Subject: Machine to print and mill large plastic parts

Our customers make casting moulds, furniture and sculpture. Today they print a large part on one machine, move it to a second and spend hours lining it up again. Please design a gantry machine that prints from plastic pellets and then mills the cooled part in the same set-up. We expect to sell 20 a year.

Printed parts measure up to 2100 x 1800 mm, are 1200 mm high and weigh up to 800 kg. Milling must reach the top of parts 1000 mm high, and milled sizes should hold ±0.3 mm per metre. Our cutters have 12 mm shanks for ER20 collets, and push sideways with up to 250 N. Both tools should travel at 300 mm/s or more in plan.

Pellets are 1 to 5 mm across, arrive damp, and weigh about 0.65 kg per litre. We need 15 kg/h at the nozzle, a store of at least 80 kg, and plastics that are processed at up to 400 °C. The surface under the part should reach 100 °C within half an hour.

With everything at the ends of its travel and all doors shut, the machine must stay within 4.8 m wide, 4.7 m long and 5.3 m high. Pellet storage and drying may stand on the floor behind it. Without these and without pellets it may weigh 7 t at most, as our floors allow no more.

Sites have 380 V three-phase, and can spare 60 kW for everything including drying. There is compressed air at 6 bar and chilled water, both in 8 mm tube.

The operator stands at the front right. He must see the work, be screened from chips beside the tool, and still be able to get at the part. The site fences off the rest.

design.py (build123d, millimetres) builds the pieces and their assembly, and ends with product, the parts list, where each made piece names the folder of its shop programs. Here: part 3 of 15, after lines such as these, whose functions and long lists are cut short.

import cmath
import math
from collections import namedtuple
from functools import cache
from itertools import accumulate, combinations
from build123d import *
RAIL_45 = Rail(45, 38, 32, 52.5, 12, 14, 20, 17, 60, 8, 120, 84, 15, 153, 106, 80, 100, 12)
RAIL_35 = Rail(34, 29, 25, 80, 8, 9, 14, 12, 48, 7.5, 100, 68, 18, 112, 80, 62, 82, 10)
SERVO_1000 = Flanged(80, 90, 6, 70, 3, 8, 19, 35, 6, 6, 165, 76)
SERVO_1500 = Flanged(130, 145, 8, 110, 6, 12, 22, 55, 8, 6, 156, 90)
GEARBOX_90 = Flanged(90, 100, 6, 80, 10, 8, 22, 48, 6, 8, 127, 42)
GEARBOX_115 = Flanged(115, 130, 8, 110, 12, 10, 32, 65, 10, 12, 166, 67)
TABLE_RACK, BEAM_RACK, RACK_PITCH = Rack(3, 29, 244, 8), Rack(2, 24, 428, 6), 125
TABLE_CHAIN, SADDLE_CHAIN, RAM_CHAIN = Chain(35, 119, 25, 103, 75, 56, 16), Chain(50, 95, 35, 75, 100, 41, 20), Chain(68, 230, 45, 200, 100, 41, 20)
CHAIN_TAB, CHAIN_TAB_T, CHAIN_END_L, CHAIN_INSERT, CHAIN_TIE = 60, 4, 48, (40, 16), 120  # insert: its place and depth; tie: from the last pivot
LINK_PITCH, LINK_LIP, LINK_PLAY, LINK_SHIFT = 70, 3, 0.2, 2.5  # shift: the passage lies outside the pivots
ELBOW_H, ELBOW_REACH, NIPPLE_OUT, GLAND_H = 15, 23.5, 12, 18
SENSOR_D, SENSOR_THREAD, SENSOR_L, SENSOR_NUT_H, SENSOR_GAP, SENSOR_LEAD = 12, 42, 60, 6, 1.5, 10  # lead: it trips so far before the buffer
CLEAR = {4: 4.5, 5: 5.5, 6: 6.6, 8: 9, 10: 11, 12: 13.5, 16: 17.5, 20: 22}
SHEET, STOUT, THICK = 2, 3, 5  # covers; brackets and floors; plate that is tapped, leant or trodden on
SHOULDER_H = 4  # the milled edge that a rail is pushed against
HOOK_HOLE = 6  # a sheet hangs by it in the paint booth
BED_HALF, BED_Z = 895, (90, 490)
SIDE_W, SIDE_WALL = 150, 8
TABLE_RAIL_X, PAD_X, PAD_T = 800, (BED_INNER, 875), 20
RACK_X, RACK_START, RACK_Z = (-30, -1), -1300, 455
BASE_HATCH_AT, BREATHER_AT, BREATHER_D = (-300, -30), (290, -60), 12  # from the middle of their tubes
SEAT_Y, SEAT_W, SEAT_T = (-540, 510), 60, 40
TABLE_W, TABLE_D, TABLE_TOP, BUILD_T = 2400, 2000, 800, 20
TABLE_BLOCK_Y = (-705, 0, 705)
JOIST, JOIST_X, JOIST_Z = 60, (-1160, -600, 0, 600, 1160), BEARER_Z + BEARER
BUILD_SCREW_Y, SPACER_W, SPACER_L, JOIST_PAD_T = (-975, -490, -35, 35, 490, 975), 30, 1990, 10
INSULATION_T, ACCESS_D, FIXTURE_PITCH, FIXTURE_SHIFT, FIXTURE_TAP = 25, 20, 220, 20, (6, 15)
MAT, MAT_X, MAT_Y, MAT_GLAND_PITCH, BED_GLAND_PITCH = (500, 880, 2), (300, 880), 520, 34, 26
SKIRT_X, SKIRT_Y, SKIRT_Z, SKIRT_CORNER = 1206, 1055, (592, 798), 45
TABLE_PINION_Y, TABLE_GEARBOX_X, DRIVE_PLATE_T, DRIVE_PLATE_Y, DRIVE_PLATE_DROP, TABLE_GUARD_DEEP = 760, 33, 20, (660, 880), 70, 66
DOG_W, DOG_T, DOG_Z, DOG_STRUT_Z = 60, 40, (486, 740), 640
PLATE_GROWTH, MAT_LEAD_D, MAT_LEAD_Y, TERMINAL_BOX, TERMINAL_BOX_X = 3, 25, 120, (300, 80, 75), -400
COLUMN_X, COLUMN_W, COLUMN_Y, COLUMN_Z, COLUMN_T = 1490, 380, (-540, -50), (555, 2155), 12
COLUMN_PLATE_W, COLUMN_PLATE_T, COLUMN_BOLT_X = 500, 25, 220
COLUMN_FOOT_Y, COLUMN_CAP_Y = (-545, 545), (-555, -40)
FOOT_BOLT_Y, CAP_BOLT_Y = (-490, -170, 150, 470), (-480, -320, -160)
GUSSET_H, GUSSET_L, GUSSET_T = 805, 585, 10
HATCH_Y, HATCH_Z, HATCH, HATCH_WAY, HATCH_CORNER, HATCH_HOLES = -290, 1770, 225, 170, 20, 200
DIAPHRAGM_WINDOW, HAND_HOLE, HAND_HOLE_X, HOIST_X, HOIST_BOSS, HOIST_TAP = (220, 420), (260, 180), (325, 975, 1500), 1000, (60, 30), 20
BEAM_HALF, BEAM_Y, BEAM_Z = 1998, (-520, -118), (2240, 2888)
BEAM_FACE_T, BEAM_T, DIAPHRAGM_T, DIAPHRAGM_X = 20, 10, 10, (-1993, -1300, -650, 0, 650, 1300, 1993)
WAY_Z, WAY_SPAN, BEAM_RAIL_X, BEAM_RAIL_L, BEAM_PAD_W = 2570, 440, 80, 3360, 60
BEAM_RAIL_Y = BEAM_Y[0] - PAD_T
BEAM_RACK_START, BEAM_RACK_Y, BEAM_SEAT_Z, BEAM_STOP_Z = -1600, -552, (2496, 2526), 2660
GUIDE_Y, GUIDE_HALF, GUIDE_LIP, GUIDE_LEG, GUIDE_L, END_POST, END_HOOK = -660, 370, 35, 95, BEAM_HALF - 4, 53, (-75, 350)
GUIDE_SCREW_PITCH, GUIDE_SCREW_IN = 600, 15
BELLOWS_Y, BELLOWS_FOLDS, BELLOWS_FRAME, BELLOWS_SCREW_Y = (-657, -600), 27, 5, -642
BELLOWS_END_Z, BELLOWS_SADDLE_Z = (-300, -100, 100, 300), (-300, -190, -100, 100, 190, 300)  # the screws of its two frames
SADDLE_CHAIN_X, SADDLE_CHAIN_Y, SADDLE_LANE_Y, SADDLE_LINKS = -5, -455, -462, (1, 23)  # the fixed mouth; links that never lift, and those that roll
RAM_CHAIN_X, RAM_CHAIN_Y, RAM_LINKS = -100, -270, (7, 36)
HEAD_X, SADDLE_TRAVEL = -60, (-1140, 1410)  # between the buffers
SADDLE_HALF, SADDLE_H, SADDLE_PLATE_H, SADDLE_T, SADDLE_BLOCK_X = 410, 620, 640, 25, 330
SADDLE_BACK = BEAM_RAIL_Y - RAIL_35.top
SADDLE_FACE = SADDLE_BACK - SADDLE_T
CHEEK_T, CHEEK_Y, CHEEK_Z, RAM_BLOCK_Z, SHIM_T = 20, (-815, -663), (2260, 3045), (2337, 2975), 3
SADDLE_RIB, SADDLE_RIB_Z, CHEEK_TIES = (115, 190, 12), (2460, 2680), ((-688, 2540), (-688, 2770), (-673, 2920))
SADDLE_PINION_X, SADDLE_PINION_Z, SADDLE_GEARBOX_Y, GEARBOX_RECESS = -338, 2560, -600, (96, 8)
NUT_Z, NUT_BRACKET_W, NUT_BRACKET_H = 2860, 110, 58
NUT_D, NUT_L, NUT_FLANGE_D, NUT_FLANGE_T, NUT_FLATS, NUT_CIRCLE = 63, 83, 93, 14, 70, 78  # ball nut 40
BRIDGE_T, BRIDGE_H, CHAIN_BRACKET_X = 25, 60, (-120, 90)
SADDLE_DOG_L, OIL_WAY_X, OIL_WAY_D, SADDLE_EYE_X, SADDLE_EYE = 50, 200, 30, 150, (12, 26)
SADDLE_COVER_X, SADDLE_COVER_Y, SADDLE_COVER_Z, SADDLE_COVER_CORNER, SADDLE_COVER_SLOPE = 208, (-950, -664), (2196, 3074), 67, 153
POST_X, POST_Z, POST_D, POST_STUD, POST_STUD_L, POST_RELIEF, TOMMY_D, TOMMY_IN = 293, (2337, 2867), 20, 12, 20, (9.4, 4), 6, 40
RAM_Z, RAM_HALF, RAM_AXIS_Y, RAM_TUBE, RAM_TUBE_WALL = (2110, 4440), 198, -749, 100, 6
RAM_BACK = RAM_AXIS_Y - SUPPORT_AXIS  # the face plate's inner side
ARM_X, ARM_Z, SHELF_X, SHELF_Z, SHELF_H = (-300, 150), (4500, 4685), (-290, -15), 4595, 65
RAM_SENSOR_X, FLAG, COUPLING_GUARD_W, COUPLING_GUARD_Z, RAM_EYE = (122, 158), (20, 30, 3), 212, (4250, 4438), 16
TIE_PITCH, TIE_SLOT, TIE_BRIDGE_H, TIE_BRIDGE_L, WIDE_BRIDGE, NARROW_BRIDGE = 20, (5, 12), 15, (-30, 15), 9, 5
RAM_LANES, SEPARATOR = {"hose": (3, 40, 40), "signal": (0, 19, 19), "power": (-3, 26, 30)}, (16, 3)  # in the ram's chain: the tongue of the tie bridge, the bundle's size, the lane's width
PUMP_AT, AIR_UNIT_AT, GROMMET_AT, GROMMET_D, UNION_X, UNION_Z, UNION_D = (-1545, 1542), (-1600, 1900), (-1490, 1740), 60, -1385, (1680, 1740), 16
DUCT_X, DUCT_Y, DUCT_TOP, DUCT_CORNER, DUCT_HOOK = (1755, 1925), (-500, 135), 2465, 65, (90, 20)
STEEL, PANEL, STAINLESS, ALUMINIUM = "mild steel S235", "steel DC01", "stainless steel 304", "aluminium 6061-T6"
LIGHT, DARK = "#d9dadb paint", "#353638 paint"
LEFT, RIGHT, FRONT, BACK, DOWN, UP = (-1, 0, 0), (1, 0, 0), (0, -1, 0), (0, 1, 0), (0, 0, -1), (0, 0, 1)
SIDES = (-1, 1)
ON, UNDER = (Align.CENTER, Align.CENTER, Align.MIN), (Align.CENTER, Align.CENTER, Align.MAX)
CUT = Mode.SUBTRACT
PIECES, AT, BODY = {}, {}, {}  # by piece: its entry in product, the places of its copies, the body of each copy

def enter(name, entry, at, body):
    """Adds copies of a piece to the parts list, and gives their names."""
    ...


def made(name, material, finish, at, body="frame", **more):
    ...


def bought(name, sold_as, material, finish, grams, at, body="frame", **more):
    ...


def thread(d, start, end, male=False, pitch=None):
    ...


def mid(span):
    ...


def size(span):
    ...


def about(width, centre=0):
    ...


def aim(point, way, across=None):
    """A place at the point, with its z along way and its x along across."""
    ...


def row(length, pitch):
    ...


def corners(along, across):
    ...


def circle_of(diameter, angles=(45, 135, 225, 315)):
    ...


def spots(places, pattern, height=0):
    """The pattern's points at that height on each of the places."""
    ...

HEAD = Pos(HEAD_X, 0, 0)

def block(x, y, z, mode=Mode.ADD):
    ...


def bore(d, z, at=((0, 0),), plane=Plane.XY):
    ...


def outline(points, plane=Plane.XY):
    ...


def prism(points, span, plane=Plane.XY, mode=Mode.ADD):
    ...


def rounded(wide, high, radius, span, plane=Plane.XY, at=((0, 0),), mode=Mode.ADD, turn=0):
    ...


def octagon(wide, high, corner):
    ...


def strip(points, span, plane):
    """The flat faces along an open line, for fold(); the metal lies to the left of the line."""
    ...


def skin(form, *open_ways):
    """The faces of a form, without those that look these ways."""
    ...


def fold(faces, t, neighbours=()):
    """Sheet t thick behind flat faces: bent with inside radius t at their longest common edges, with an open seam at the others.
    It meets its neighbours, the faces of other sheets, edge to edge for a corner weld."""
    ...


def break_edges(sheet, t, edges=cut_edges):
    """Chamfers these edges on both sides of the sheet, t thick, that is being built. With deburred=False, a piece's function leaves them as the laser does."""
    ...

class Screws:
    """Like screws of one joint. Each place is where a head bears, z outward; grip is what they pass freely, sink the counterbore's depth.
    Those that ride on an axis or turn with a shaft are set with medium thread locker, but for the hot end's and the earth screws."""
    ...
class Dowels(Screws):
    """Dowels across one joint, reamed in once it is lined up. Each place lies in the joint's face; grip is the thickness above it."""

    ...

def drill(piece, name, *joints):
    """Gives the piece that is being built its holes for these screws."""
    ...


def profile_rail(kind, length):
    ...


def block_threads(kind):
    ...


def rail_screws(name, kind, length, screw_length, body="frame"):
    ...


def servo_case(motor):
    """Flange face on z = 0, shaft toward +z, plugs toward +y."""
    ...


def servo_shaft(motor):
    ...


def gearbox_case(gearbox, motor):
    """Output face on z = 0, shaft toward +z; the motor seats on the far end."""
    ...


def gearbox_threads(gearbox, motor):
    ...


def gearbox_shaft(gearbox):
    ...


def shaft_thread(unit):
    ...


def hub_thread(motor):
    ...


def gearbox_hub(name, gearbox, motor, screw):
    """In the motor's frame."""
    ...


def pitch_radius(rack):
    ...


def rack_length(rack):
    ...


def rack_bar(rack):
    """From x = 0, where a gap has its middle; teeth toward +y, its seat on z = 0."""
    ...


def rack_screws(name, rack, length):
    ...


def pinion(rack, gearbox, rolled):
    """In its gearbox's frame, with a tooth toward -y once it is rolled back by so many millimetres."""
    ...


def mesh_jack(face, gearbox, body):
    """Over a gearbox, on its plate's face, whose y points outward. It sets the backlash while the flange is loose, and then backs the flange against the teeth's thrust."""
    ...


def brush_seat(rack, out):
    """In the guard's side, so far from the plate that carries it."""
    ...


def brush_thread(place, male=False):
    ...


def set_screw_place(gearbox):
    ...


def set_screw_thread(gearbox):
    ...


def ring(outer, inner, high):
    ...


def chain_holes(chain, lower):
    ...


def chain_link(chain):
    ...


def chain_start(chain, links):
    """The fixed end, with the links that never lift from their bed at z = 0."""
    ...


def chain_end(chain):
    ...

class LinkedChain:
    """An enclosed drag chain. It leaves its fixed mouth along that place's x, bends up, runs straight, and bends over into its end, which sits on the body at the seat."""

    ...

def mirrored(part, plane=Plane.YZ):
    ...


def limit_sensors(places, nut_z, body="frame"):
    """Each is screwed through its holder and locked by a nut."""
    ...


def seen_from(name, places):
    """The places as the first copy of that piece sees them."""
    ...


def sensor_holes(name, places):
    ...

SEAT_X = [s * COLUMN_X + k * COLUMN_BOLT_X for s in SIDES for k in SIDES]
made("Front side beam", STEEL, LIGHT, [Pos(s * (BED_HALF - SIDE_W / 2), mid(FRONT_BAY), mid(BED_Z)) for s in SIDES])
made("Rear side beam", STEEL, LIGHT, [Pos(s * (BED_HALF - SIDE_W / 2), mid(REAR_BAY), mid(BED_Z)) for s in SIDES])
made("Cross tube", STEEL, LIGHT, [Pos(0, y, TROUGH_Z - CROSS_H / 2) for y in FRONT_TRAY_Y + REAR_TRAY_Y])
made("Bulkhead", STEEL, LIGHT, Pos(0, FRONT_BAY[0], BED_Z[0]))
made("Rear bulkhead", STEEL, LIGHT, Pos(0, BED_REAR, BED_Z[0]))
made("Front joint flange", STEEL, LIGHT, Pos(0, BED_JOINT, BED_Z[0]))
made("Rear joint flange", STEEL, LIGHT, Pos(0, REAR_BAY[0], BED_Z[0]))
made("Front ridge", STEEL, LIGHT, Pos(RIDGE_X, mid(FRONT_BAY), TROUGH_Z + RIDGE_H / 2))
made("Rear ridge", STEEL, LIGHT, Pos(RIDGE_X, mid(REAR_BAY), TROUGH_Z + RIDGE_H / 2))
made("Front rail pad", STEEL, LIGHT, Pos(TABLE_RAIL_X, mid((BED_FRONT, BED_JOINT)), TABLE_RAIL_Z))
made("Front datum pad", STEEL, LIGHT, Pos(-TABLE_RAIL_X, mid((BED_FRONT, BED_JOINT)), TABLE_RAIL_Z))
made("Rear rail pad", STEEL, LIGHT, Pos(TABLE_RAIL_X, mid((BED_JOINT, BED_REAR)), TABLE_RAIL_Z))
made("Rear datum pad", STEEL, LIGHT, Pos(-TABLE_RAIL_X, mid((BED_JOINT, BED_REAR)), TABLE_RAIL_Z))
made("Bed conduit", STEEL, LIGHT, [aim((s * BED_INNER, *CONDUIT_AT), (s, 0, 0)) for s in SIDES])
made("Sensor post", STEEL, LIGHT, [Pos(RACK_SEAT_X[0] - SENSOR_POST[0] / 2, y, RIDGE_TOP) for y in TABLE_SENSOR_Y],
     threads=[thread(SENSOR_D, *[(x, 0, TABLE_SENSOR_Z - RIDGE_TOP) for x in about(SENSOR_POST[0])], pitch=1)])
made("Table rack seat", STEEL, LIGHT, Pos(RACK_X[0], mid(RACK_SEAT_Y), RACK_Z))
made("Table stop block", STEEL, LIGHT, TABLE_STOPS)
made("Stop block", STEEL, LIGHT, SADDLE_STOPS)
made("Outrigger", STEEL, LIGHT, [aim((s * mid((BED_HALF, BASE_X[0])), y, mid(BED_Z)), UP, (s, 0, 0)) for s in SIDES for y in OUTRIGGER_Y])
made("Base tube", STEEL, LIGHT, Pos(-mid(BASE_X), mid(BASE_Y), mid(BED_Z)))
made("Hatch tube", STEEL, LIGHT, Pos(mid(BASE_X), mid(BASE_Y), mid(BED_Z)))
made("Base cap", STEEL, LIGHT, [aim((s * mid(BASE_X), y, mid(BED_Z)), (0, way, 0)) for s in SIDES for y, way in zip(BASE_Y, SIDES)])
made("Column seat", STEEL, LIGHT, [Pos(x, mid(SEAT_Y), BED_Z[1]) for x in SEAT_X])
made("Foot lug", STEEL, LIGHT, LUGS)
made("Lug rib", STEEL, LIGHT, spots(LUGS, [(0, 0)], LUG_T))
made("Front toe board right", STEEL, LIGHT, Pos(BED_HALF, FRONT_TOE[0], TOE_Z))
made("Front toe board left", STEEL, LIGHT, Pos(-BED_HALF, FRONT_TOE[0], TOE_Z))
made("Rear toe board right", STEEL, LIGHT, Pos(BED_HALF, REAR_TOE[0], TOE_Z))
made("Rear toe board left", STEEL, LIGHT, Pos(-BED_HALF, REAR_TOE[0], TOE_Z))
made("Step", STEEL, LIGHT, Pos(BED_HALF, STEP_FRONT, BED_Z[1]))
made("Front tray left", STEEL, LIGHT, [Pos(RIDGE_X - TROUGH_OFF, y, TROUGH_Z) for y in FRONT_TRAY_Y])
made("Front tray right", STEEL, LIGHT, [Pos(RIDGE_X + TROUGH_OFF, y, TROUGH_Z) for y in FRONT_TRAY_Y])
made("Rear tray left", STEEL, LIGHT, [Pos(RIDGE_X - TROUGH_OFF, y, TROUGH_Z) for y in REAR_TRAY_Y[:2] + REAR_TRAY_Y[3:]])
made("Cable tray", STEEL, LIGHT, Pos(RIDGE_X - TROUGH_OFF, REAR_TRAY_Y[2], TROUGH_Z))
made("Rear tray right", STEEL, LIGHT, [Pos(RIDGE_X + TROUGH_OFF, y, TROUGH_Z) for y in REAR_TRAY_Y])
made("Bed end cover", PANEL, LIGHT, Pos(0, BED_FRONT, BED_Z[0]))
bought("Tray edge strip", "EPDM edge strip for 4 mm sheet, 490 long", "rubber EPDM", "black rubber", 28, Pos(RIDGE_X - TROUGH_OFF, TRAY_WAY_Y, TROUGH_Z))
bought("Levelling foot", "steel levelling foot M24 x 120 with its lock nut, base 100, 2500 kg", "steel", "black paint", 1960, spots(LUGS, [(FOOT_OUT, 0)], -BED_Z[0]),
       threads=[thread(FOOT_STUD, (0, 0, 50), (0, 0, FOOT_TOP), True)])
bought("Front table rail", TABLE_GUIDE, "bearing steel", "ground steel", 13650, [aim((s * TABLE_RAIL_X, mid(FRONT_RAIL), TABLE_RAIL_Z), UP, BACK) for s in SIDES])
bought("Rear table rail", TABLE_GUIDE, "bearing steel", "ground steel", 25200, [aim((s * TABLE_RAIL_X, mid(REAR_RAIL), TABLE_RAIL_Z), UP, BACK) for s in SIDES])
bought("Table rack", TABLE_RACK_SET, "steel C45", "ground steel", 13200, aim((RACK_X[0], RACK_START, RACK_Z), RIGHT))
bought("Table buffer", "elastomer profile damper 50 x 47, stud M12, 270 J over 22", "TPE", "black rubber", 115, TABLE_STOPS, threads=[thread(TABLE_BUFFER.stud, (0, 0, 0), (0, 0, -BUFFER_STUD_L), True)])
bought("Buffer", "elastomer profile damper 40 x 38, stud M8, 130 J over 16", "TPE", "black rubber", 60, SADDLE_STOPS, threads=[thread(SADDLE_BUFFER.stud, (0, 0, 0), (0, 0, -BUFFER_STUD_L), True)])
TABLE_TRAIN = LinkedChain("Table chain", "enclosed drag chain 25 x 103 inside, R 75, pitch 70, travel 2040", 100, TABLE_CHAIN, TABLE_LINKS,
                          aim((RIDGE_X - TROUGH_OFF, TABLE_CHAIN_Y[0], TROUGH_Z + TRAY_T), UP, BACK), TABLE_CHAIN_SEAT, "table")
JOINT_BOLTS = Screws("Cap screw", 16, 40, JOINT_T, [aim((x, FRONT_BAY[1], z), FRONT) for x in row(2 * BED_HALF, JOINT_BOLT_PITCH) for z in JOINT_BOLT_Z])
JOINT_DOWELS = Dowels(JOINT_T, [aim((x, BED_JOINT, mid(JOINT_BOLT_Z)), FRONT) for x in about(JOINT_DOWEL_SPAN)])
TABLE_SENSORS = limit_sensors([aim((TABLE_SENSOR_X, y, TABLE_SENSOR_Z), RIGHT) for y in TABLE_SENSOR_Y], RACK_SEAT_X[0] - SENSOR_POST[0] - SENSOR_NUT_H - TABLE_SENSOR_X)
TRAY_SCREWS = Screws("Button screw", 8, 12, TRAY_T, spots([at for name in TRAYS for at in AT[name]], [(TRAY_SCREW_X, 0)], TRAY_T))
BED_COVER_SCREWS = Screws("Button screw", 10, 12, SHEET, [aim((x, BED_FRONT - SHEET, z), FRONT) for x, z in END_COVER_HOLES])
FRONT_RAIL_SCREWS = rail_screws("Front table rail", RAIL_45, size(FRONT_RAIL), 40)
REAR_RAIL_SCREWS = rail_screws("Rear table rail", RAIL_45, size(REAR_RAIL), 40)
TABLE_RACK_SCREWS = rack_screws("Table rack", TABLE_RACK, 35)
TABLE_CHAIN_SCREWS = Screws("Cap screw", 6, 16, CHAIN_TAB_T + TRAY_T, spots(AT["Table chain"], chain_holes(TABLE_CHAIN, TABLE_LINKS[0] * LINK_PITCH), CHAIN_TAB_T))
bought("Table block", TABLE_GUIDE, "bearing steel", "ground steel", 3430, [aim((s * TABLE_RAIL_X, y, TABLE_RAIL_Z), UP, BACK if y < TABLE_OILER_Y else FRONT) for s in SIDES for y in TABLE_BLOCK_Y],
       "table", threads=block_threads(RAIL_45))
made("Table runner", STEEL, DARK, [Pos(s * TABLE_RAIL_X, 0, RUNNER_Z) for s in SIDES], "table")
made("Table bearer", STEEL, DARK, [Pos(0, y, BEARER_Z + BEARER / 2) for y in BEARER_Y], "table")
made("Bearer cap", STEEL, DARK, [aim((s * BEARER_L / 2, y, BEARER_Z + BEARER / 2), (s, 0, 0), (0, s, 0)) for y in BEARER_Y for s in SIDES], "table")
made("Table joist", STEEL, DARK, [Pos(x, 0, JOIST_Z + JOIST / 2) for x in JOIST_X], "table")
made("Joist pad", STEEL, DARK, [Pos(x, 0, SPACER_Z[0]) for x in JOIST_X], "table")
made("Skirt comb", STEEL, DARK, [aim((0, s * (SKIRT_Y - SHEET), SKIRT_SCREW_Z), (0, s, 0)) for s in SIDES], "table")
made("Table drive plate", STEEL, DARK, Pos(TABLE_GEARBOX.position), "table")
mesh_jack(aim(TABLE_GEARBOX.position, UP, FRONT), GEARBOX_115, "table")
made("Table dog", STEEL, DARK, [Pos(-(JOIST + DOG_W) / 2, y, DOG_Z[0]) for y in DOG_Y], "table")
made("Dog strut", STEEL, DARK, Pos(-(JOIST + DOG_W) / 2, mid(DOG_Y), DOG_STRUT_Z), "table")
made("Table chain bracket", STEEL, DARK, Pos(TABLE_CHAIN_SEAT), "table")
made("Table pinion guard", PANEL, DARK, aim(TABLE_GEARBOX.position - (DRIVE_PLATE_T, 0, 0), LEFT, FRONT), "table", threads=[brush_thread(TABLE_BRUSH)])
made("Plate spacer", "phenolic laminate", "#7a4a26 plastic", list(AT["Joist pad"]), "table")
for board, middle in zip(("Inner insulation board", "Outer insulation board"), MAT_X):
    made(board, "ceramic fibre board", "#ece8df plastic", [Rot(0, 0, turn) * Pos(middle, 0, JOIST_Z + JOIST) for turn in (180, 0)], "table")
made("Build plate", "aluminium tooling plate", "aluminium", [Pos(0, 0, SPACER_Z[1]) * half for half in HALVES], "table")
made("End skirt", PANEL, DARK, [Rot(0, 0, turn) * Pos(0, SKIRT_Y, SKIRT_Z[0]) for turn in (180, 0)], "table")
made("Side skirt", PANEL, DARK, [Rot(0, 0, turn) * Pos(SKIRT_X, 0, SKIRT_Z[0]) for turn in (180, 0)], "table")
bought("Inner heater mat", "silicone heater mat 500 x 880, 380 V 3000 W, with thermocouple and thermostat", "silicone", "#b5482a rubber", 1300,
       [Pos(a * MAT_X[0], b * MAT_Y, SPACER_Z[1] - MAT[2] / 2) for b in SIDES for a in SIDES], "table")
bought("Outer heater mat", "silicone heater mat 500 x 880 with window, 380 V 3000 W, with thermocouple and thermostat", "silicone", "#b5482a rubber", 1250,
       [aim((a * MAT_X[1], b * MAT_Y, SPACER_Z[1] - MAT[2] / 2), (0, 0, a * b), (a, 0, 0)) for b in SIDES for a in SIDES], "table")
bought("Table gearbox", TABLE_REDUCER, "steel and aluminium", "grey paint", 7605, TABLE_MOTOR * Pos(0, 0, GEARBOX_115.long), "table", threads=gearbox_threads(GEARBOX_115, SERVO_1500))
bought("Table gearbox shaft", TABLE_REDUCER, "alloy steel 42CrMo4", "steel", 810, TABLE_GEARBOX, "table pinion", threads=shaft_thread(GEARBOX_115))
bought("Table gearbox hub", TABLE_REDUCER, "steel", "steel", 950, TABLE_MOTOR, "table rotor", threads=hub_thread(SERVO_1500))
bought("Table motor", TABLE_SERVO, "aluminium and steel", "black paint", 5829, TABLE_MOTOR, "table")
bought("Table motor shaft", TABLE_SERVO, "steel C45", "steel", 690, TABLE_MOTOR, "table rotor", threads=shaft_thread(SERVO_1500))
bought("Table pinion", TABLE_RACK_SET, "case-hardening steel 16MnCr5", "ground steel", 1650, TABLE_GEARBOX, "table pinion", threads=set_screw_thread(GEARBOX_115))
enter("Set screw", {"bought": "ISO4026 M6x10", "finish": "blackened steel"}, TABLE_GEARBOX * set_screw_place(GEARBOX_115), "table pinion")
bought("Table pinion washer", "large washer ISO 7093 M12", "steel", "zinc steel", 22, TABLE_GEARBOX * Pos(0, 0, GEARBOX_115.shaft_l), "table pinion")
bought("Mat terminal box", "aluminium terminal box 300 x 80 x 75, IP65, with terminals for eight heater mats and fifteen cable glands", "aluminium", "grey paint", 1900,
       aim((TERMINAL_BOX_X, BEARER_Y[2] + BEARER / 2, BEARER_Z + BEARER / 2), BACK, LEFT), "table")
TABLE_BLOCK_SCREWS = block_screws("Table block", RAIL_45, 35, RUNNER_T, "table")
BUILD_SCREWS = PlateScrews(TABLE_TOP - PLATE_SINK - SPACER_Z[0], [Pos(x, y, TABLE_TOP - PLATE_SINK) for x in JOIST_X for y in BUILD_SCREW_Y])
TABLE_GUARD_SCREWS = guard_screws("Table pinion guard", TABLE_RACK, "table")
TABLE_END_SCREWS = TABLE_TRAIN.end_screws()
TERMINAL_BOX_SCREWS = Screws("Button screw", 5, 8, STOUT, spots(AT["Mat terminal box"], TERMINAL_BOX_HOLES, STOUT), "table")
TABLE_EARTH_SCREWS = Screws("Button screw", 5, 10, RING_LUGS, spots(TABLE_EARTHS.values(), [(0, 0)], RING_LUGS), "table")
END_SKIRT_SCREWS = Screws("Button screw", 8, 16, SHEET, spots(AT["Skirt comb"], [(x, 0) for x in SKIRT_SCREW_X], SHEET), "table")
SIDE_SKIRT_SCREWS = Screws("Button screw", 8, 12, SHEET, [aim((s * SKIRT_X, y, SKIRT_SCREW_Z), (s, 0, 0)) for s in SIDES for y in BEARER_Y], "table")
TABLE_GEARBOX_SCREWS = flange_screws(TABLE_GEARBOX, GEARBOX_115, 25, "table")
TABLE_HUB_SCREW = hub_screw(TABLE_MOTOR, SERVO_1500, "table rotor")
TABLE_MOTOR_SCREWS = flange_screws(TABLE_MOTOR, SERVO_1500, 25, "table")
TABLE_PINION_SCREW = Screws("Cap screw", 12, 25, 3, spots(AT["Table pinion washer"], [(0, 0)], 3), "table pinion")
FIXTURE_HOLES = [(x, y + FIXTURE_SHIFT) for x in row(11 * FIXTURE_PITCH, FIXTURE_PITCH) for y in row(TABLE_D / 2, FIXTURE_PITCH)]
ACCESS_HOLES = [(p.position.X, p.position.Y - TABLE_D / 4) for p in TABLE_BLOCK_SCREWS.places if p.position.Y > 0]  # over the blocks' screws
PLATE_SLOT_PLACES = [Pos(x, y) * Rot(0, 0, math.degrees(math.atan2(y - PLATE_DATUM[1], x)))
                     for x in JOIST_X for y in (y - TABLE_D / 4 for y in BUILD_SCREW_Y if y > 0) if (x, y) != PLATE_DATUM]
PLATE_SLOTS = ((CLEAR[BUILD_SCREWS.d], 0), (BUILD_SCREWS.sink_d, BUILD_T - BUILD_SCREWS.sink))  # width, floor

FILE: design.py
def make_inner_insulation_board():
    with BuildPart() as board:
        Box(size(JOIST_X[2:4]) - SPACER_W - 1, SPACER_L, INSULATION_T, align=ON)
        rounded(MAT_LEAD_D, 2 * MAT_LEAD_Y + MAT_LEAD_D, 10, (0, INSULATION_T), mode=CUT)  # the mats' leads and the plates' earth screws
    return board.part


def make_outer_insulation_board():
    with BuildPart() as board:
        Box(size(JOIST_X[3:]) - SPACER_W - 1, SPACER_L, INSULATION_T, align=ON)
        bore(MAT_LEAD_D, (0, INSULATION_T), [(0, s * MAT_LEAD_Y) for s in SIDES])  # the mats' leads
        bore(ACCESS_D, (0, INSULATION_T), [(at.position.X - MAT_X[1], at.position.Y) for at in TABLE_BLOCK_SCREWS.places if at.position.X > 0])
    return board.part


def make_build_plate():
    """The middle screw locates it; the others' slots point at that one, so that it grows freely with heat."""
    with BuildPart() as plate:
        Box(TABLE_W, TABLE_D / 2 - PLATE_GROWTH, BUILD_T, align=ON)
        bore(ACCESS_D, (0, BUILD_T), ACCESS_HOLES)
        bore(FIXTURE_TAP[0], (BUILD_T - FIXTURE_TAP[1], BUILD_T), FIXTURE_HOLES)  # for work clamps
        drill(plate, "Build plate", BUILD_SCREWS, TABLE_EARTH_SCREWS)
        for wide, floor in PLATE_SLOTS:
            with BuildSketch(Plane.XY.offset(floor)):
                with Locations(*PLATE_SLOT_PLACES):
                    SlotCenterToCenter(2 * PLATE_GROWTH, wide)
            extrude(amount=BUILD_T, mode=CUT)
    return plate.part


def make_end_skirt(deburred=True):
    deep, flat = SKIRT_Y - TABLE_D / 2 - 3, SKIRT_X - SKIRT_CORNER
    with BuildPart() as form:
        prism([(-SKIRT_X, -deep), (SKIRT_X, -deep), (flat, 0), (-flat, 0)], (0, size(SKIRT_Z)))
    with BuildPart() as skirt:
        fold(skin(form, FRONT, DOWN), SHEET)
        for side in SIDES:
            wing = Plane((side * flat, 0, 0), x_dir=(side * SKIRT_CORNER, -deep, 0), z_dir=(-deep, -side * SKIRT_CORNER, 0))
            prism([(8, 0), (72, 0), (72, SKIRT_CORNER)], about(10), wing, CUT)
        drill(skirt, "End skirt", END_SKIRT_SCREWS)
        if deburred:
            break_edges(skirt, SHEET)
    return skirt.part


def make_side_skirt(deburred=True):
    with BuildPart() as skirt:
        block((-SHEET, 0), about(TABLE_D), (0, size(SKIRT_Z)))
        chamfer(skirt.edges().filter_by(Axis.X).group_by(Axis.Z)[0], SKIRT_CORNER)
        drill(skirt, "Side skirt", SIDE_SKIRT_SCREWS)
        if deburred:
            break_edges(skirt, SHEET)
    return skirt.part


def make_inner_heater_mat():
    with BuildPart() as mat:
        Box(*MAT)
    return mat.part


def make_outer_heater_mat():
    with BuildPart() as mat:
        Box(*MAT)
        rounded(RAIL_45.across + 40, RAIL_45.along + 40, 15, about(MAT[2]), at=[(TABLE_RAIL_X - MAT_X[1], TABLE_BLOCK_Y[-1] - MAT_Y)], mode=CUT)
    return mat.part


def make_table_gearbox():
    return gearbox_case(GEARBOX_115, SERVO_1500)


def make_table_gearbox_shaft():
    return gearbox_shaft(GEARBOX_115)


def make_table_gearbox_hub():
    return gearbox_hub("Table gearbox hub", GEARBOX_115, SERVO_1500, TABLE_HUB_SCREW)


def make_table_motor():
    return servo_case(SERVO_1500)


def make_table_motor_shaft():
    return servo_shaft(SERVO_1500)


def make_table_pinion():
    return pinion(TABLE_RACK, GEARBOX_115, TABLE_PINION_Y - RACK_START)


def make_table_pinion_washer():
    return ring(37, 13, 3)


# ---------------------------------------------------------------- Gantry: two plate columns and a box beam
COLUMNS = [Pos(s * COLUMN_X, 0, COLUMN_Z[0]) for s in SIDES]
COLUMN_SKIN, COLUMN_BACK = COLUMN_W / 2 - COLUMN_T / 2, Pos(0, COLUMN_Y[1] - COLUMN_T / 2)
GUSSET_SLOPE = math.degrees(math.atan2(GUSSET_H, GUSSET_L))
BEAM_INSIDE_Y, BEAM_INSIDE_Z = (BEAM_Y[0] + BEAM_FACE_T, BEAM_Y[1] - BEAM_T), (BEAM_Z[0] + BEAM_T, BEAM_Z[1] - BEAM_T)
BEAM_RAIL_Z = about(WAY_SPAN, WAY_Z)
BEAM_RACK_Z = SADDLE_PINION_Z - pitch_radius(BEAM_RACK) + BEAM_RACK.module - BEAM_RACK.side
BELLOWS_X = ((-BEAM_HALF, HEAD_X - SADDLE_HALF), (HEAD_X + SADDLE_HALF, BEAM_HALF))
BELLOWS_END_HOLES, BELLOWS_SADDLE_HOLES = ([(BELLOWS_SCREW_Y - BELLOWS_Y[0], z) for z in levels] for levels in (BELLOWS_END_Z, BELLOWS_SADDLE_Z))
SADDLE_SENSOR_X, SADDLE_SENSOR_Y = [HEAD_X + end + way * (DOG_W / 2 - SENSOR_LEAD) for end, way in zip(SADDLE_TRAVEL, SIDES)], SADDLE_BACK + SADDLE_DOG_L + SENSOR_GAP
CHAIN_BRACKET_Z = BEAM_Z[1] + 2 * SADDLE_CHAIN.radius
BEAM_GUIDE = f"profile rail and carriage 35, flanged, {BEAM_RAIL_L} long, 49.5 kN"
BEAM_RACK_SET = "rack and pinion set, module 2, 30 teeth, hardened and ground"


def bellows_threads(frame):
    return [thread(5, (frame[0], y, z), (frame[1], y, z)) for y, z in BELLOWS_END_HOLES]


made("Column foot", STEEL, LIGHT, spots(COLUMNS, [(0, mid(COLUMN_FOOT_Y))]))
made("Column face", STEEL, LIGHT, spots(COLUMNS, [(0, COLUMN_Y[0] + COLUMN_T / 2)]) + [COLUMNS[1] * COLUMN_BACK])
made("Service face", STEEL, LIGHT, COLUMNS[0] * COLUMN_BACK,
     threads=[thread(UNION_D, *[(UNION_X + COLUMN_X, y, z - COLUMN_Z[0]) for y in about(COLUMN_T)], pitch=1) for z in UNION_Z])
made("Column inner side", STEEL, LIGHT, [Pos(s * (COLUMN_X - COLUMN_SKIN), mid(COLUMN_Y), COLUMN_Z[0]) for s in SIDES])
made("Column outer side", STEEL, LIGHT, [Pos(s * (COLUMN_X + COLUMN_SKIN), mid(COLUMN_Y), COLUMN_Z[0]) for s in SIDES])
made("Column gusset", STEEL, LIGHT, spots(COLUMNS, [(s * (COLUMN_W / 2 - COLUMN_T), COLUMN_Y[1]) for s in SIDES]))
made("Gusset back", STEEL, LIGHT, [at * Rot(-GUSSET_SLOPE, 0, 0) for at in spots(COLUMNS, [(0, COLUMN_Y[1] + GUSSET_L / 2)], GUSSET_H / 2)])
made("Column cap", STEEL, LIGHT, spots(COLUMNS, [(0, mid(COLUMN_CAP_Y))], size(COLUMN_Z)))
made("Column hatch", PANEL, LIGHT, [aim((s * (COLUMN_X - COLUMN_W / 2), HATCH_Y, HATCH_Z), (-s, 0, 0)) for s in SIDES] + [AT["Hatch tube"][0] * aim((SIDE_W / 2, *BASE_HATCH_AT), RIGHT)])
made("Beam face", STEEL, LIGHT, aim((0, BEAM_INSIDE_Y[0], mid(BEAM_Z)), FRONT),
     threads=[thread(SENSOR_D, *[(x, BEAM_STOP_Z - mid(BEAM_Z), z) for z in (0, BEAM_FACE_T)], pitch=1) for x in SADDLE_SENSOR_X])
made("Beam back", STEEL, LIGHT, aim((0, BEAM_Y[1], mid(BEAM_Z)), FRONT))
made("Beam floor", STEEL, LIGHT, Pos(0, mid(BEAM_INSIDE_Y), BEAM_Z[0]))
made("Beam roof", STEEL, LIGHT, Pos(0, mid(BEAM_INSIDE_Y), BEAM_INSIDE_Z[1]))
made("Hoist boss", STEEL, LIGHT, [aim((s * HOIST_X, mid(BEAM_INSIDE_Y), BEAM_INSIDE_Z[1]), DOWN) for s in SIDES])
made("Diaphragm", STEEL, LIGHT, [aim((x, mid(BEAM_INSIDE_Y), mid(BEAM_Z)), RIGHT) for x in DIAPHRAGM_X])
made("Beam foot", STEEL, LIGHT, [Pos(x, mid(BEAM_Y), BEAM_Z[0]) for x in SEAT_X])
made("Beam rail pad", STEEL, LIGHT, [aim((BEAM_RAIL_X, BEAM_RAIL_Y, z), FRONT) for z in BEAM_RAIL_Z])
made("Beam rack seat", STEEL, LIGHT, aim((BEAM_RACK_START, BEAM_Y[0], mid(BEAM_SEAT_Z)), FRONT))
made("Bellows guide", PANEL, LIGHT, [Pos(0, BEAM_Y[0], WAY_Z) * Rot(0, turn, 0) * Pos(x, 0, GUIDE_HALF) for turn in (180, 0) for x in about(GUIDE_L + 1)])
made("Beam end cover right", PANEL, LIGHT, Pos(BEAM_HALF + SHEET, BEAM_Y[0], WAY_Z))
made("Beam end cover left", PANEL, LIGHT, Pos(-BEAM_HALF - SHEET, BEAM_Y[0], WAY_Z))
bought("Beam rail", BEAM_GUIDE, "bearing steel", "ground steel", 21170, [aim((BEAM_RAIL_X, BEAM_RAIL_Y, z), FRONT) for z in BEAM_RAIL_Z])
bought("Beam rack", BEAM_RACK_SET, "steel C45", "ground steel", 10900, aim((BEAM_RACK_START, BEAM_RACK_Y, BEAM_RACK_Z), FRONT))
bought("Left bellows", "flat bellows way cover 735 x 57, 27 folds, 120 to 2950 long, left", "rubber coated fabric", "#111111 rubber", 4500,
       Pos(BELLOWS_X[0][0], BELLOWS_Y[0], WAY_Z), flexible=True, threads=bellows_threads((0, BELLOWS_FRAME)))
bought("Right bellows", "flat bellows way cover 735 x 57, 27 folds, 120 to 2950 long, right", "rubber coated fabric", "#111111 rubber", 4500,
       Pos(BELLOWS_X[1][0], BELLOWS_Y[0], WAY_Z), flexible=True, threads=bellows_threads((size(BELLOWS_X[1]), size(BELLOWS_X[1]) - BELLOWS_FRAME)))

SADDLE_TRAIN = LinkedChain("Saddle chain", "enclosed drag chain 35 x 75 inside, R 100, pitch 70, travel 2550", 130, SADDLE_CHAIN, SADDLE_LINKS,
                           aim((SADDLE_CHAIN_X, SADDLE_CHAIN_Y, BEAM_Z[1]), UP, LEFT), (HEAD_X + CHAIN_BRACKET_X[0], SADDLE_CHAIN_Y, CHAIN_BRACKET_Z), "saddle")
RAM_TRAIN = LinkedChain("Ram chain", "enclosed drag chain 45 x 200 inside, R 100, pitch 70, for two axes, 3060 long", 300, RAM_CHAIN, RAM_LINKS,
                        Pos(RAM_CHAIN_X, RAM_CHAIN_Y, BEAM_Z[1]), (HEAD_X + SHELF_X[1], RAM_CHAIN_Y, SHELF_Z), "ram")

COLUMN_BOLTS = Screws("Cap screw", 20, 55, COLUMN_PLATE_T, [Pos(x, y, COLUMN_Z[0]) for x in SEAT_X for y in FOOT_BOLT_Y])
BEAM_BOLTS = Screws("Cap screw", 20, 55, COLUMN_PLATE_T, [aim((x, y, COLUMN_Z[1]), DOWN) for x in SEAT_X for y in CAP_BOLT_Y])
COLUMN_DOWELS = Dowels(COLUMN_PLATE_T, [Pos(x, mid(FOOT_BOLT_Y[1:]), BED_Z[1] + SEAT_T) for x in SEAT_X])
BEAM_DOWELS = Dowels(COLUMN_PLATE_T, [aim((x, mid(CAP_BOLT_Y), COLUMN_Z[1] + COLUMN_PLATE_T), DOWN) for x in SEAT_X[1:3]])
SADDLE_SENSORS = limit_sensors([aim((x, SADDLE_SENSOR_Y, BEAM_STOP_Z), FRONT) for x in SADDLE_SENSOR_X], SADDLE_SENSOR_Y - BEAM_Y[0])
HATCH_SCREWS = Screws("Button screw", 5, 10, STOUT, spots(AT["Column hatch"], corners(HATCH_HOLES, HATCH_HOLES), STOUT))
BEAM_RAIL_SCREWS = rail_screws("Beam rail", RAIL_35, BEAM_RAIL_L, 30)
BEAM_RACK_SCREWS = rack_screws("Beam rack", BEAM_RACK, 30)
GUIDE_SCREWS = Screws("Button screw", 6, 10, SHEET, [at * aim((x, -SHEET, GUIDE_SCREW_IN - GUIDE_LEG), FRONT) for at in AT["Bellows guide"] for x in row(GUIDE_L + GUIDE_SCREW_PITCH, GUIDE_SCREW_PITCH)])
BEAM_COVER_HOLES = [(-488, 2275), (-488, 2850), (-142, 2275), (-142, mid(BEAM_Z)), (-142, 2850)]
BEAM_COVER_SCREWS = Screws("Button screw", 10, 12, SHEET, [aim((s * (BEAM_HALF + SHEET), y, z), (s, 0, 0)) for s in SIDES for y, z in BEAM_COVER_HOLES])
BELLOWS_END_SCREWS = Screws("Button screw", 5, 8, SHEET, [aim((s * (BEAM_HALF + SHEET), BELLOWS_SCREW_Y, WAY_Z + z), (s, 0, 0)) for s in SIDES for z in BELLOWS_END_Z])
SADDLE_CHAIN_SCREWS = Screws("Cap screw", 6, 12, CHAIN_TAB_T, spots(AT["Saddle chain"], chain_holes(SADDLE_CHAIN, SADDLE_LINKS[0] * LINK_PITCH), CHAIN_TAB_T))
RAM_CHAIN_SCREWS = Screws("Cap screw", 6, 12, CHAIN_TAB_T, spots(AT["Ram chain"], chain_holes(RAM_CHAIN, RAM_LINKS[0] * LINK_PITCH), CHAIN_TAB_T))


def make_column_foot(deburred=True):
    with BuildPart() as foot:
        Box(COLUMN_PLATE_W, size(COLUMN_FOOT_Y), COLUMN_PLATE_T, align=UNDER)
        rounded(260, 360, 40, (-COLUMN_PLATE_T, 0), at=[(0, mid(COLUMN_Y)), (0, COLUMN_Y[1] + 250)], mode=CUT)  # cable ways
        drill(foot, "Column foot", COLUMN_BOLTS, COLUMN_DOWELS)
        if deburred:
            break_edges(foot, COLUMN_PLATE_T)
    return foot.part


def make_column_face(deburred=True):
    with BuildPart() as plate:
        Box(COLUMN_W, COLUMN_T, size(COLUMN_Z), align=ON)
        if deburred:
            break_edges(plate, COLUMN_T)
    return plate.part


def make_service_face(deburred=True):  # the left column's back
    with BuildPart() as plate:
        add(make_column_face(deburred=False))
        for name, d in (("Hose grommet", GROMMET_D), ("Water union", UNION_D), ("Flow switch", UNION_D)):
            for place in seen_from("Service face", AT[name]):
                bore(d, (-COLUMN_T, 0), plane=Plane(place))
        drill(plate, "Service face", SERVICE_SCREWS)
        if deburred:
            break_edges(plate, COLUMN_T)
    return plate.part


def make_column_inner_side():
    with BuildPart() as plate:
        Box(COLUMN_T, size(COLUMN_Y) - 2 * COLUMN_T, size(COLUMN_Z), align=ON)
        rounded(HATCH_WAY, HATCH_WAY, HATCH_CORNER, about(COLUMN_T), Plane.YZ, [(HATCH_Y - mid(COLUMN_Y), HATCH_Z - COLUMN_Z[0])], CUT)
        drill(plate, "Column inner side", HATCH_SCREWS)
    return plate.part


def make_column_outer_side(deburred=True):
    with BuildPart() as plate:
        Box(COLUMN_T, size(COLUMN_Y) - 2 * COLUMN_T, size(COLUMN_Z), align=ON)
        drill(plate, "Column outer side", TRACK_SCREWS)
        if deburred:
            break_edges(plate, COLUMN_T)
    return plate.part


def make_column_gusset(deburred=True):
    with BuildPart() as plate:
        prism([(0, 0), (GUSSET_L + 5, 0), (GUSSET_L + 5, 5), (5, GUSSET_H + 5), (0, GUSSET_H + 5)], about(GUSSET_T), Plane.YZ)
        if deburred:
            break_edges(plate, GUSSET_T)
    return plate.part


def make_gusset_back(deburred=True):
    with BuildPart() as plate:
        Box(COLUMN_W - 2 * COLUMN_T - GUSSET_T, round(math.hypot(GUSSET_L, GUSSET_H)) - 30, GUSSET_T, align=UNDER)
        if deburred:
            break_edges(plate, GUSSET_T)
    return plate.part


def make_column_cap(deburred=True):
    with BuildPart() as cap:
        Box(COLUMN_PLATE_W, size(COLUMN_CAP_Y), COLUMN_PLATE_T, align=ON)
        rounded(240, 280, 40, (0, COLUMN_PLATE_T), mode=CUT)  # cable way
        drill(cap, "Column cap", BEAM_BOLTS, BEAM_DOWELS)
        if deburred:
            break_edges(cap, COLUMN_PLATE_T)
    return cap.part


def make_column_hatch(deburred=True):
    with BuildPart() as hatch:
        rounded(HATCH, HATCH, 6, (0, STOUT))
        drill(hatch, "Column hatch", HATCH_SCREWS)
        if deburred:
            break_edges(hatch, STOUT)
    return hatch.part


def make_beam_face(deburred=True):
    with BuildPart() as plate:
        Box(2 * BEAM_HALF, size(BEAM_Z), BEAM_FACE_T, align=ON)
        sensor_holes("Beam face", SADDLE_SENSORS)
        drill(plate, "Beam face", GUIDE_SCREWS)
        if deburred:
            break_edges(plate, BEAM_FACE_T)
    return plate.part


def make_beam_back(deburred=True):
    with BuildPart() as plate:
        Box(2 * BEAM_HALF, size(BEAM_Z), BEAM_T, align=ON)
        rounded(130, 150, 20, (0, BEAM_T), at=[(mid(DUCT_X), DUCT_TOP - 105 - mid(BEAM_Z))], mode=CUT)  # cables from the duct
        rounded(*HAND_HOLE, 60, (0, BEAM_T), at=[(s * x, 0) for s in SIDES for x in HAND_HOLE_X], mode=CUT)
        if deburred:
            break_edges(plate, BEAM_T)
    return plate.part


def make_beam_floor(deburred=True):
    with BuildPart() as plate:
        Box(2 * BEAM_HALF, size(BEAM_INSIDE_Y), BEAM_T, align=ON)
        rounded(200, 200, 40, (0, BEAM_T), at=[(s * COLUMN_X, 0) for s in SIDES], mode=CUT)  # cable ways
        if deburred:
            break_edges(plate, BEAM_T)
    return plate.part


def make_beam_roof(deburred=True):
    exits = [(SADDLE_CHAIN_X + 230, SADDLE_CHAIN_Y + 5, 180, 70), (RAM_CHAIN_X - 265, RAM_CHAIN_Y, 230, 210)]
    with BuildPart() as plate:
        Box(2 * BEAM_HALF, size(BEAM_INSIDE_Y), BEAM_T, align=ON)
        for x, y, long, wide in exits:
            rounded(long, wide, 25, (0, BEAM_T), at=[(x, y - mid(BEAM_INSIDE_Y))], mode=CUT)  # lines to the chains
        bore(CLEAR[HOIST_TAP], (0, BEAM_T), [(s * HOIST_X, 0) for s in SIDES])
        drill(plate, "Beam roof", SADDLE_CHAIN_SCREWS, RAM_CHAIN_SCREWS)
        if deburred:
            break_edges(plate, BEAM_T)
    return plate.part


def make_hoist_boss():  # takes a hoist ring M20
    return ring(HOIST_BOSS[0], HOIST_TAP, HOIST_BOSS[1])


def make_diaphragm():
    with BuildPart() as plate:
        prism(octagon(size(BEAM_INSIDE_Y), size(BEAM_INSIDE_Z), 12), about(DIAPHRAGM_T))
        rounded(*DIAPHRAGM_WINDOW, 45, about(DIAPHRAGM_T), mode=CUT)
        drill(plate, "Diaphragm", BEAM_COVER_SCREWS)
    return plate.part


def make_beam_foot():
    with BuildPart() as foot:
        Box(SEAT_W, size(BEAM_Y), BEAM_Z[0] - COLUMN_Z[1] - COLUMN_PLATE_T, align=UNDER)
        drill(foot, "Beam foot", BEAM_BOLTS, BEAM_DOWELS)
    return foot.part


def make_beam_rail_pad():  # rail bed 35
    with BuildPart() as pad:
        Box(BEAM_RAIL_L + 40, BEAM_PAD_W, PAD_T, align=UNDER)
        block(about(BEAM_RAIL_L + 40), (-BEAM_PAD_W / 2, -RAIL_35.wide / 2), (0, SHOULDER_H))
        drill(pad, "Beam rail pad", BEAM_RAIL_SCREWS)
    return pad.part


def make_beam_rack_seat():
    with BuildPart() as seat:
        block((0, round(rack_length(BEAM_RACK), -1)), about(size(BEAM_SEAT_Z)), (0, BEAM_Y[0] - BEAM_RACK_Y))
        drill(seat, "Beam rack seat", BEAM_RACK_SCREWS)
    return seat.part


def make_bellows_guide(deburred=True):
    front = GUIDE_Y - BEAM_Y[0]
    with BuildPart() as guide:
        fold(strip([(0, -GUIDE_LEG), (0, 0), (front, 0), (front, -GUIDE_LIP)], about(GUIDE_L), Plane.YZ), SHEET)
        drill(guide, "Bellows guide", GUIDE_SCREWS)
        if deburred:
            break_edges(guide, SHEET)
    return guide.part


def make_beam_end_cover_right(deburred=True):
    front, back, low, high = GUIDE_Y - SHEET - BEAM_Y[0], size(BEAM_Y), BEAM_Z[0] - WAY_Z, BEAM_Z[1] - WAY_Z
    end = outline([(front, -GUIDE_HALF), (0, -GUIDE_HALF), (0, low), (back, low), (back, high), (0, high), (0, GUIDE_HALF), (front, GUIDE_HALF)], Plane.YZ)
    with BuildPart() as cover:
        fold([end, *strip([(-END_POST, front), (0, front)], about(2 * GUIDE_HALF), Plane.XY)], SHEET)
        bore(HOOK_HOLE, about(2 * SHEET), [END_HOOK], Plane.YZ)
        drill(cover, "Beam end cover right", BEAM_COVER_SCREWS, BELLOWS_END_SCREWS)
        if deburred:
            break_edges(cover, SHEET)
    return cover.part


def make_beam_end_cover_left(deburred=True):
    return mirrored(make_beam_end_cover_right(deburred))


def make_beam_rail():
    return profile_rail(RAIL_35, BEAM_RAIL_L)


def make_beam_rack():
    return rack_bar(BEAM_RACK)


def bellows(length, saddle_side):  # coated cloth on stiffeners, between two steel frames; one flexible piece here
    deep, high, cloth = size(BELLOWS_Y), about(2 * (GUIDE_HALF - SHEET) - 1), 2.5
    step = (length - 2 * BELLOWS_FRAME) / (2 * BELLOWS_FOLDS)
    pleats = [(BELLOWS_FRAME + k * step, (deep - cloth) * (1 - k % 2)) for k in range(2 * BELLOWS_FOLDS + 1)]
    with BuildPart() as cover:
        prism(pleats + [(x, y + cloth) for x, y in pleats[::-1]], high)
        for side, frame in zip(SIDES, ((0, BELLOWS_FRAME), (length - BELLOWS_FRAME, length))):
            d, holes = (CLEAR[5], BELLOWS_SADDLE_HOLES) if side == saddle_side else (5, BELLOWS_END_HOLES)
            block(frame, (0, deep), high)
            bore(d, frame, holes, Plane.YZ)
    return cover.part


def make_left_bellows():
    return bellows(size(BELLOWS_X[0]), 1)


def make_right_bellows():
    return bellows(size(BELLOWS_X[1]), -1)


def make_saddle_chain():
    return chain_start(SADDLE_CHAIN, SADDLE_LINKS[0])


def make_saddle_chain_link():
    return chain_link(SADDLE_CHAIN)


def make_saddle_chain_end():
    return chain_end(SADDLE_CHAIN)


def make_ram_chain():
    return chain_start(RAM_CHAIN, RAM_LINKS[0])


def make_ram_chain_link():
    with BuildPart() as link:
        add(chain_link(RAM_CHAIN))
        with Locations([(LINK_PITCH / 2, y, -LINK_SHIFT) for lane, _, wide in RAM_LANES.values() for y in about(wide + SEPARATOR[1], lane * TIE_PITCH)]):
            Box(*SEPARATOR, RAM_CHAIN.inner_h)  # separators keep hoses and cables in their lanes
    return link.part


def make_ram_chain_end():
    return chain_end(RAM_CHAIN)


# ---------------------------------------------------------------- Saddle: a plate with two cheeks that carry the ram's blocks
CHEEK_X = RAM_HALF + RAIL_45.top + SHIM_T
CHEEK_TIE_HOLES = [(y - SADDLE_FACE + off, z - WAY_Z) for y, z in CHEEK_TIES for off in about(TIE_PITCH)][:-1]  # the top tie goes round the rear edge
EDGE_BAR_T, EDGE_BAR_W = 8, 40
SADDLE_GEARBOX = HEAD * aim((SADDLE_PINION_X, SADDLE_GEARBOX_Y, SADDLE_PINION_Z), BACK, LEFT)
SADDLE_MOTOR = SADDLE_GEARBOX * Pos(0, 0, -GEARBOX_90.long)
POST_L = SADDLE_FACE - SADDLE_COVER_Y[0] - SHEET
NUT_AT = HEAD * Pos(0, RAM_AXIS_Y, NUT_Z)
NUT_HOLES = circle_of(NUT_CIRCLE, (15, 45, 135, 165, 195, 225, 315, 345))
NUT_NIPPLE = aim((NUT_FLANGE_D / 2 + 3, NIPPLE_OUT - 4, NUT_FLANGE_T / 2), BACK)
SADDLE_BRUSH = brush_seat(BEAM_RACK, BEAM_RACK_Y - BEAM_RACK.side / 2 - SADDLE_BACK)
OIL_WAYS = [(s * OIL_WAY_X, z - WAY_Z) for z in BEAM_RAIL_Z for s in SIDES] + [(-OIL_WAY_X, SADDLE_PINION_Z - WAY_Z)]
CHAIN_BRACKET_TOP = CHAIN_BRACKET_Z - CHEEK_Z[1]
EDGE_TIE, MOTOR_TIE = Pos(80, 115, CHAIN_BRACKET_TOP), aim((-15, 85, CHAIN_BRACKET_TOP), UP, BACK)
BRIDGE_Z, RAM_SENSOR_Y = CHEEK_Z[1] - BRIDGE_H / 2, RAM_BACK + RAM_TUBE + FLAG[2] + SENSOR_GAP
RAM_GUIDE = "heavy profile rail and carriage roller 45, flanged, 2320 long"
SADDLE_REDUCER = "planetary servo gearbox 90, ratio 25, 3 arcmin, 130 N m, keyed input bore 19"
SADDLE_SERVO = "AC servo motor 80 flange, 1 kW, 3000 rpm, rotor 2.6 kg cm2"  # saddle and ram weigh on it with 10 kg cm2
BALL_SCREW = "heavy ball screw and nut 40 x 10, ground, thread 1660, 58 kN"

bought("Saddle block", BEAM_GUIDE, "bearing steel", "ground steel", 1560, [HEAD * aim((s * SADDLE_BLOCK_X, BEAM_RAIL_Y, z), FRONT, (-s, 0, 0)) for z in BEAM_RAIL_Z for s in SIDES], "saddle",
       threads=block_threads(RAIL_35))
bought("Ram block", RAM_GUIDE, "bearing steel", "ground steel", 3430, [HEAD * aim((s * RAM_HALF, RAM_AXIS_Y, z), (s, 0, 0), way) for s in SIDES for z, way in zip(RAM_BLOCK_Z, (UP, DOWN))],
       "saddle", threads=block_threads(RAIL_45))
made("Block shim", "steel C45", "ground steel", spots(AT["Ram block"], [(0, 0)], RAIL_45.top), "saddle")

made("Saddle plate", STEEL, LIGHT, HEAD * aim((0, SADDLE_BACK, WAY_Z), FRONT), "saddle",
     threads=[thread(POST_STUD, (s * POST_X, z - WAY_Z, SADDLE_T), (s * POST_X, z - WAY_Z, 0)) for s in SIDES for z in POST_Z])
made("Saddle cheek", STEEL, LIGHT, [HEAD * Pos(s * (CHEEK_X + CHEEK_T / 2), SADDLE_FACE, WAY_Z) for s in SIDES], "saddle")
made("Saddle rib", STEEL, LIGHT, [HEAD * aim((s * (CHEEK_X + CHEEK_T), SADDLE_FACE, z), FRONT, (s, 0, 0)) for s in SIDES for z in SADDLE_RIB_Z], "saddle")
made("Saddle edge bar", STEEL, LIGHT, [HEAD * aim((s * (SADDLE_HALF - EDGE_BAR_T / 2), SADDLE_FACE, WAY_Z), FRONT) for s in SIDES], "saddle")
made("Saddle dog", STEEL, LIGHT, HEAD * aim((0, SADDLE_BACK, BEAM_STOP_Z), BACK), "saddle")
mesh_jack(HEAD * aim((SADDLE_PINION_X, SADDLE_FACE, SADDLE_PINION_Z), UP, LEFT), GEARBOX_90, "saddle")
made("Nut bracket", "steel C45", "blackened steel", NUT_AT, "saddle")
made("Saddle bridge", STEEL, LIGHT, HEAD * Pos(0, CHEEK_Y[1] - BRIDGE_T / 2, BRIDGE_Z), "saddle",
     threads=[thread(SENSOR_D, *[(x, y, 0) for y in about(BRIDGE_T)], pitch=1) for x in RAM_SENSOR_X])
made("Saddle pinion guard", PANEL, LIGHT, HEAD * aim((SADDLE_PINION_X, SADDLE_BACK, SADDLE_PINION_Z), BACK, LEFT), "saddle", threads=[brush_thread(SADDLE_BRUSH)])
made("Chain bracket", STEEL, LIGHT, HEAD * Pos(mid(CHAIN_BRACKET_X), CHEEK_Y[1], CHEEK_Z[1]), "saddle")
made("Cover post", "free-cutting steel 11SMnPb30", "zinc steel", [HEAD * aim((s * POST_X, SADDLE_FACE, z), FRONT) for s in SIDES for z in POST_Z], "saddle",
     threads=[thread(POST_STUD, (0, 0, -POST_RELIEF[1]), (0, 0, -POST_STUD_L), True)])
made("Saddle cover right", PANEL, LIGHT, HEAD * Pos(SADDLE_COVER_X, SADDLE_COVER_Y[0], SADDLE_COVER_Z[0]), "saddle")
made("Saddle cover left", PANEL, LIGHT, HEAD * Pos(-SADDLE_COVER_X, SADDLE_COVER_Y[0], SADDLE_COVER_Z[0]), "saddle")
bought("Saddle gearbox", SADDLE_REDUCER, "steel and aluminium", "grey paint", 3608, SADDLE_GEARBOX, "saddle", threads=gearbox_threads(GEARBOX_90, SERVO_1000))
bought("Saddle gearbox shaft", SADDLE_REDUCER, "alloy steel 42CrMo4", "steel", 290, SADDLE_GEARBOX, "saddle pinion", threads=shaft_thread(GEARBOX_90))
bought("Saddle gearbox hub", SADDLE_REDUCER, "steel", "steel", 620, SADDLE_MOTOR, "saddle rotor", threads=hub_thread(SERVO_1000))
bought("Saddle motor", SADDLE_SERVO, "aluminium and steel", "black paint", 3000, SADDLE_MOTOR, "saddle")
bought("Saddle motor shaft", SADDLE_SERVO, "steel C45", "steel", 450, SADDLE_MOTOR, "saddle rotor", threads=shaft_thread(SERVO_1000))
bought("Saddle pinion", BEAM_RACK_SET, "case-hardening steel 16MnCr5", "ground steel", 570, SADDLE_GEARBOX, "saddle pinion", threads=set_screw_thread(GEARBOX_90))
enter("Set screw", PIECES["Set screw"], SADDLE_GEARBOX * set_screw_place(GEARBOX_90), "saddle pinion")
bought("Saddle pinion washer", "large washer 8.4 x 30 x 2", "steel", "zinc steel", 10, SADDLE_GEARBOX * Pos(0, 0, GEARBOX_90.shaft_l), "saddle pinion")
bought("Ball nut", BALL_SCREW, "bearing steel", "ground steel", 1338, NUT_AT, "saddle")
made("Stop sleeve", "steel C45", "blackened steel", NUT_AT * Pos(0, 0, NUT_FLANGE_T), "saddle")
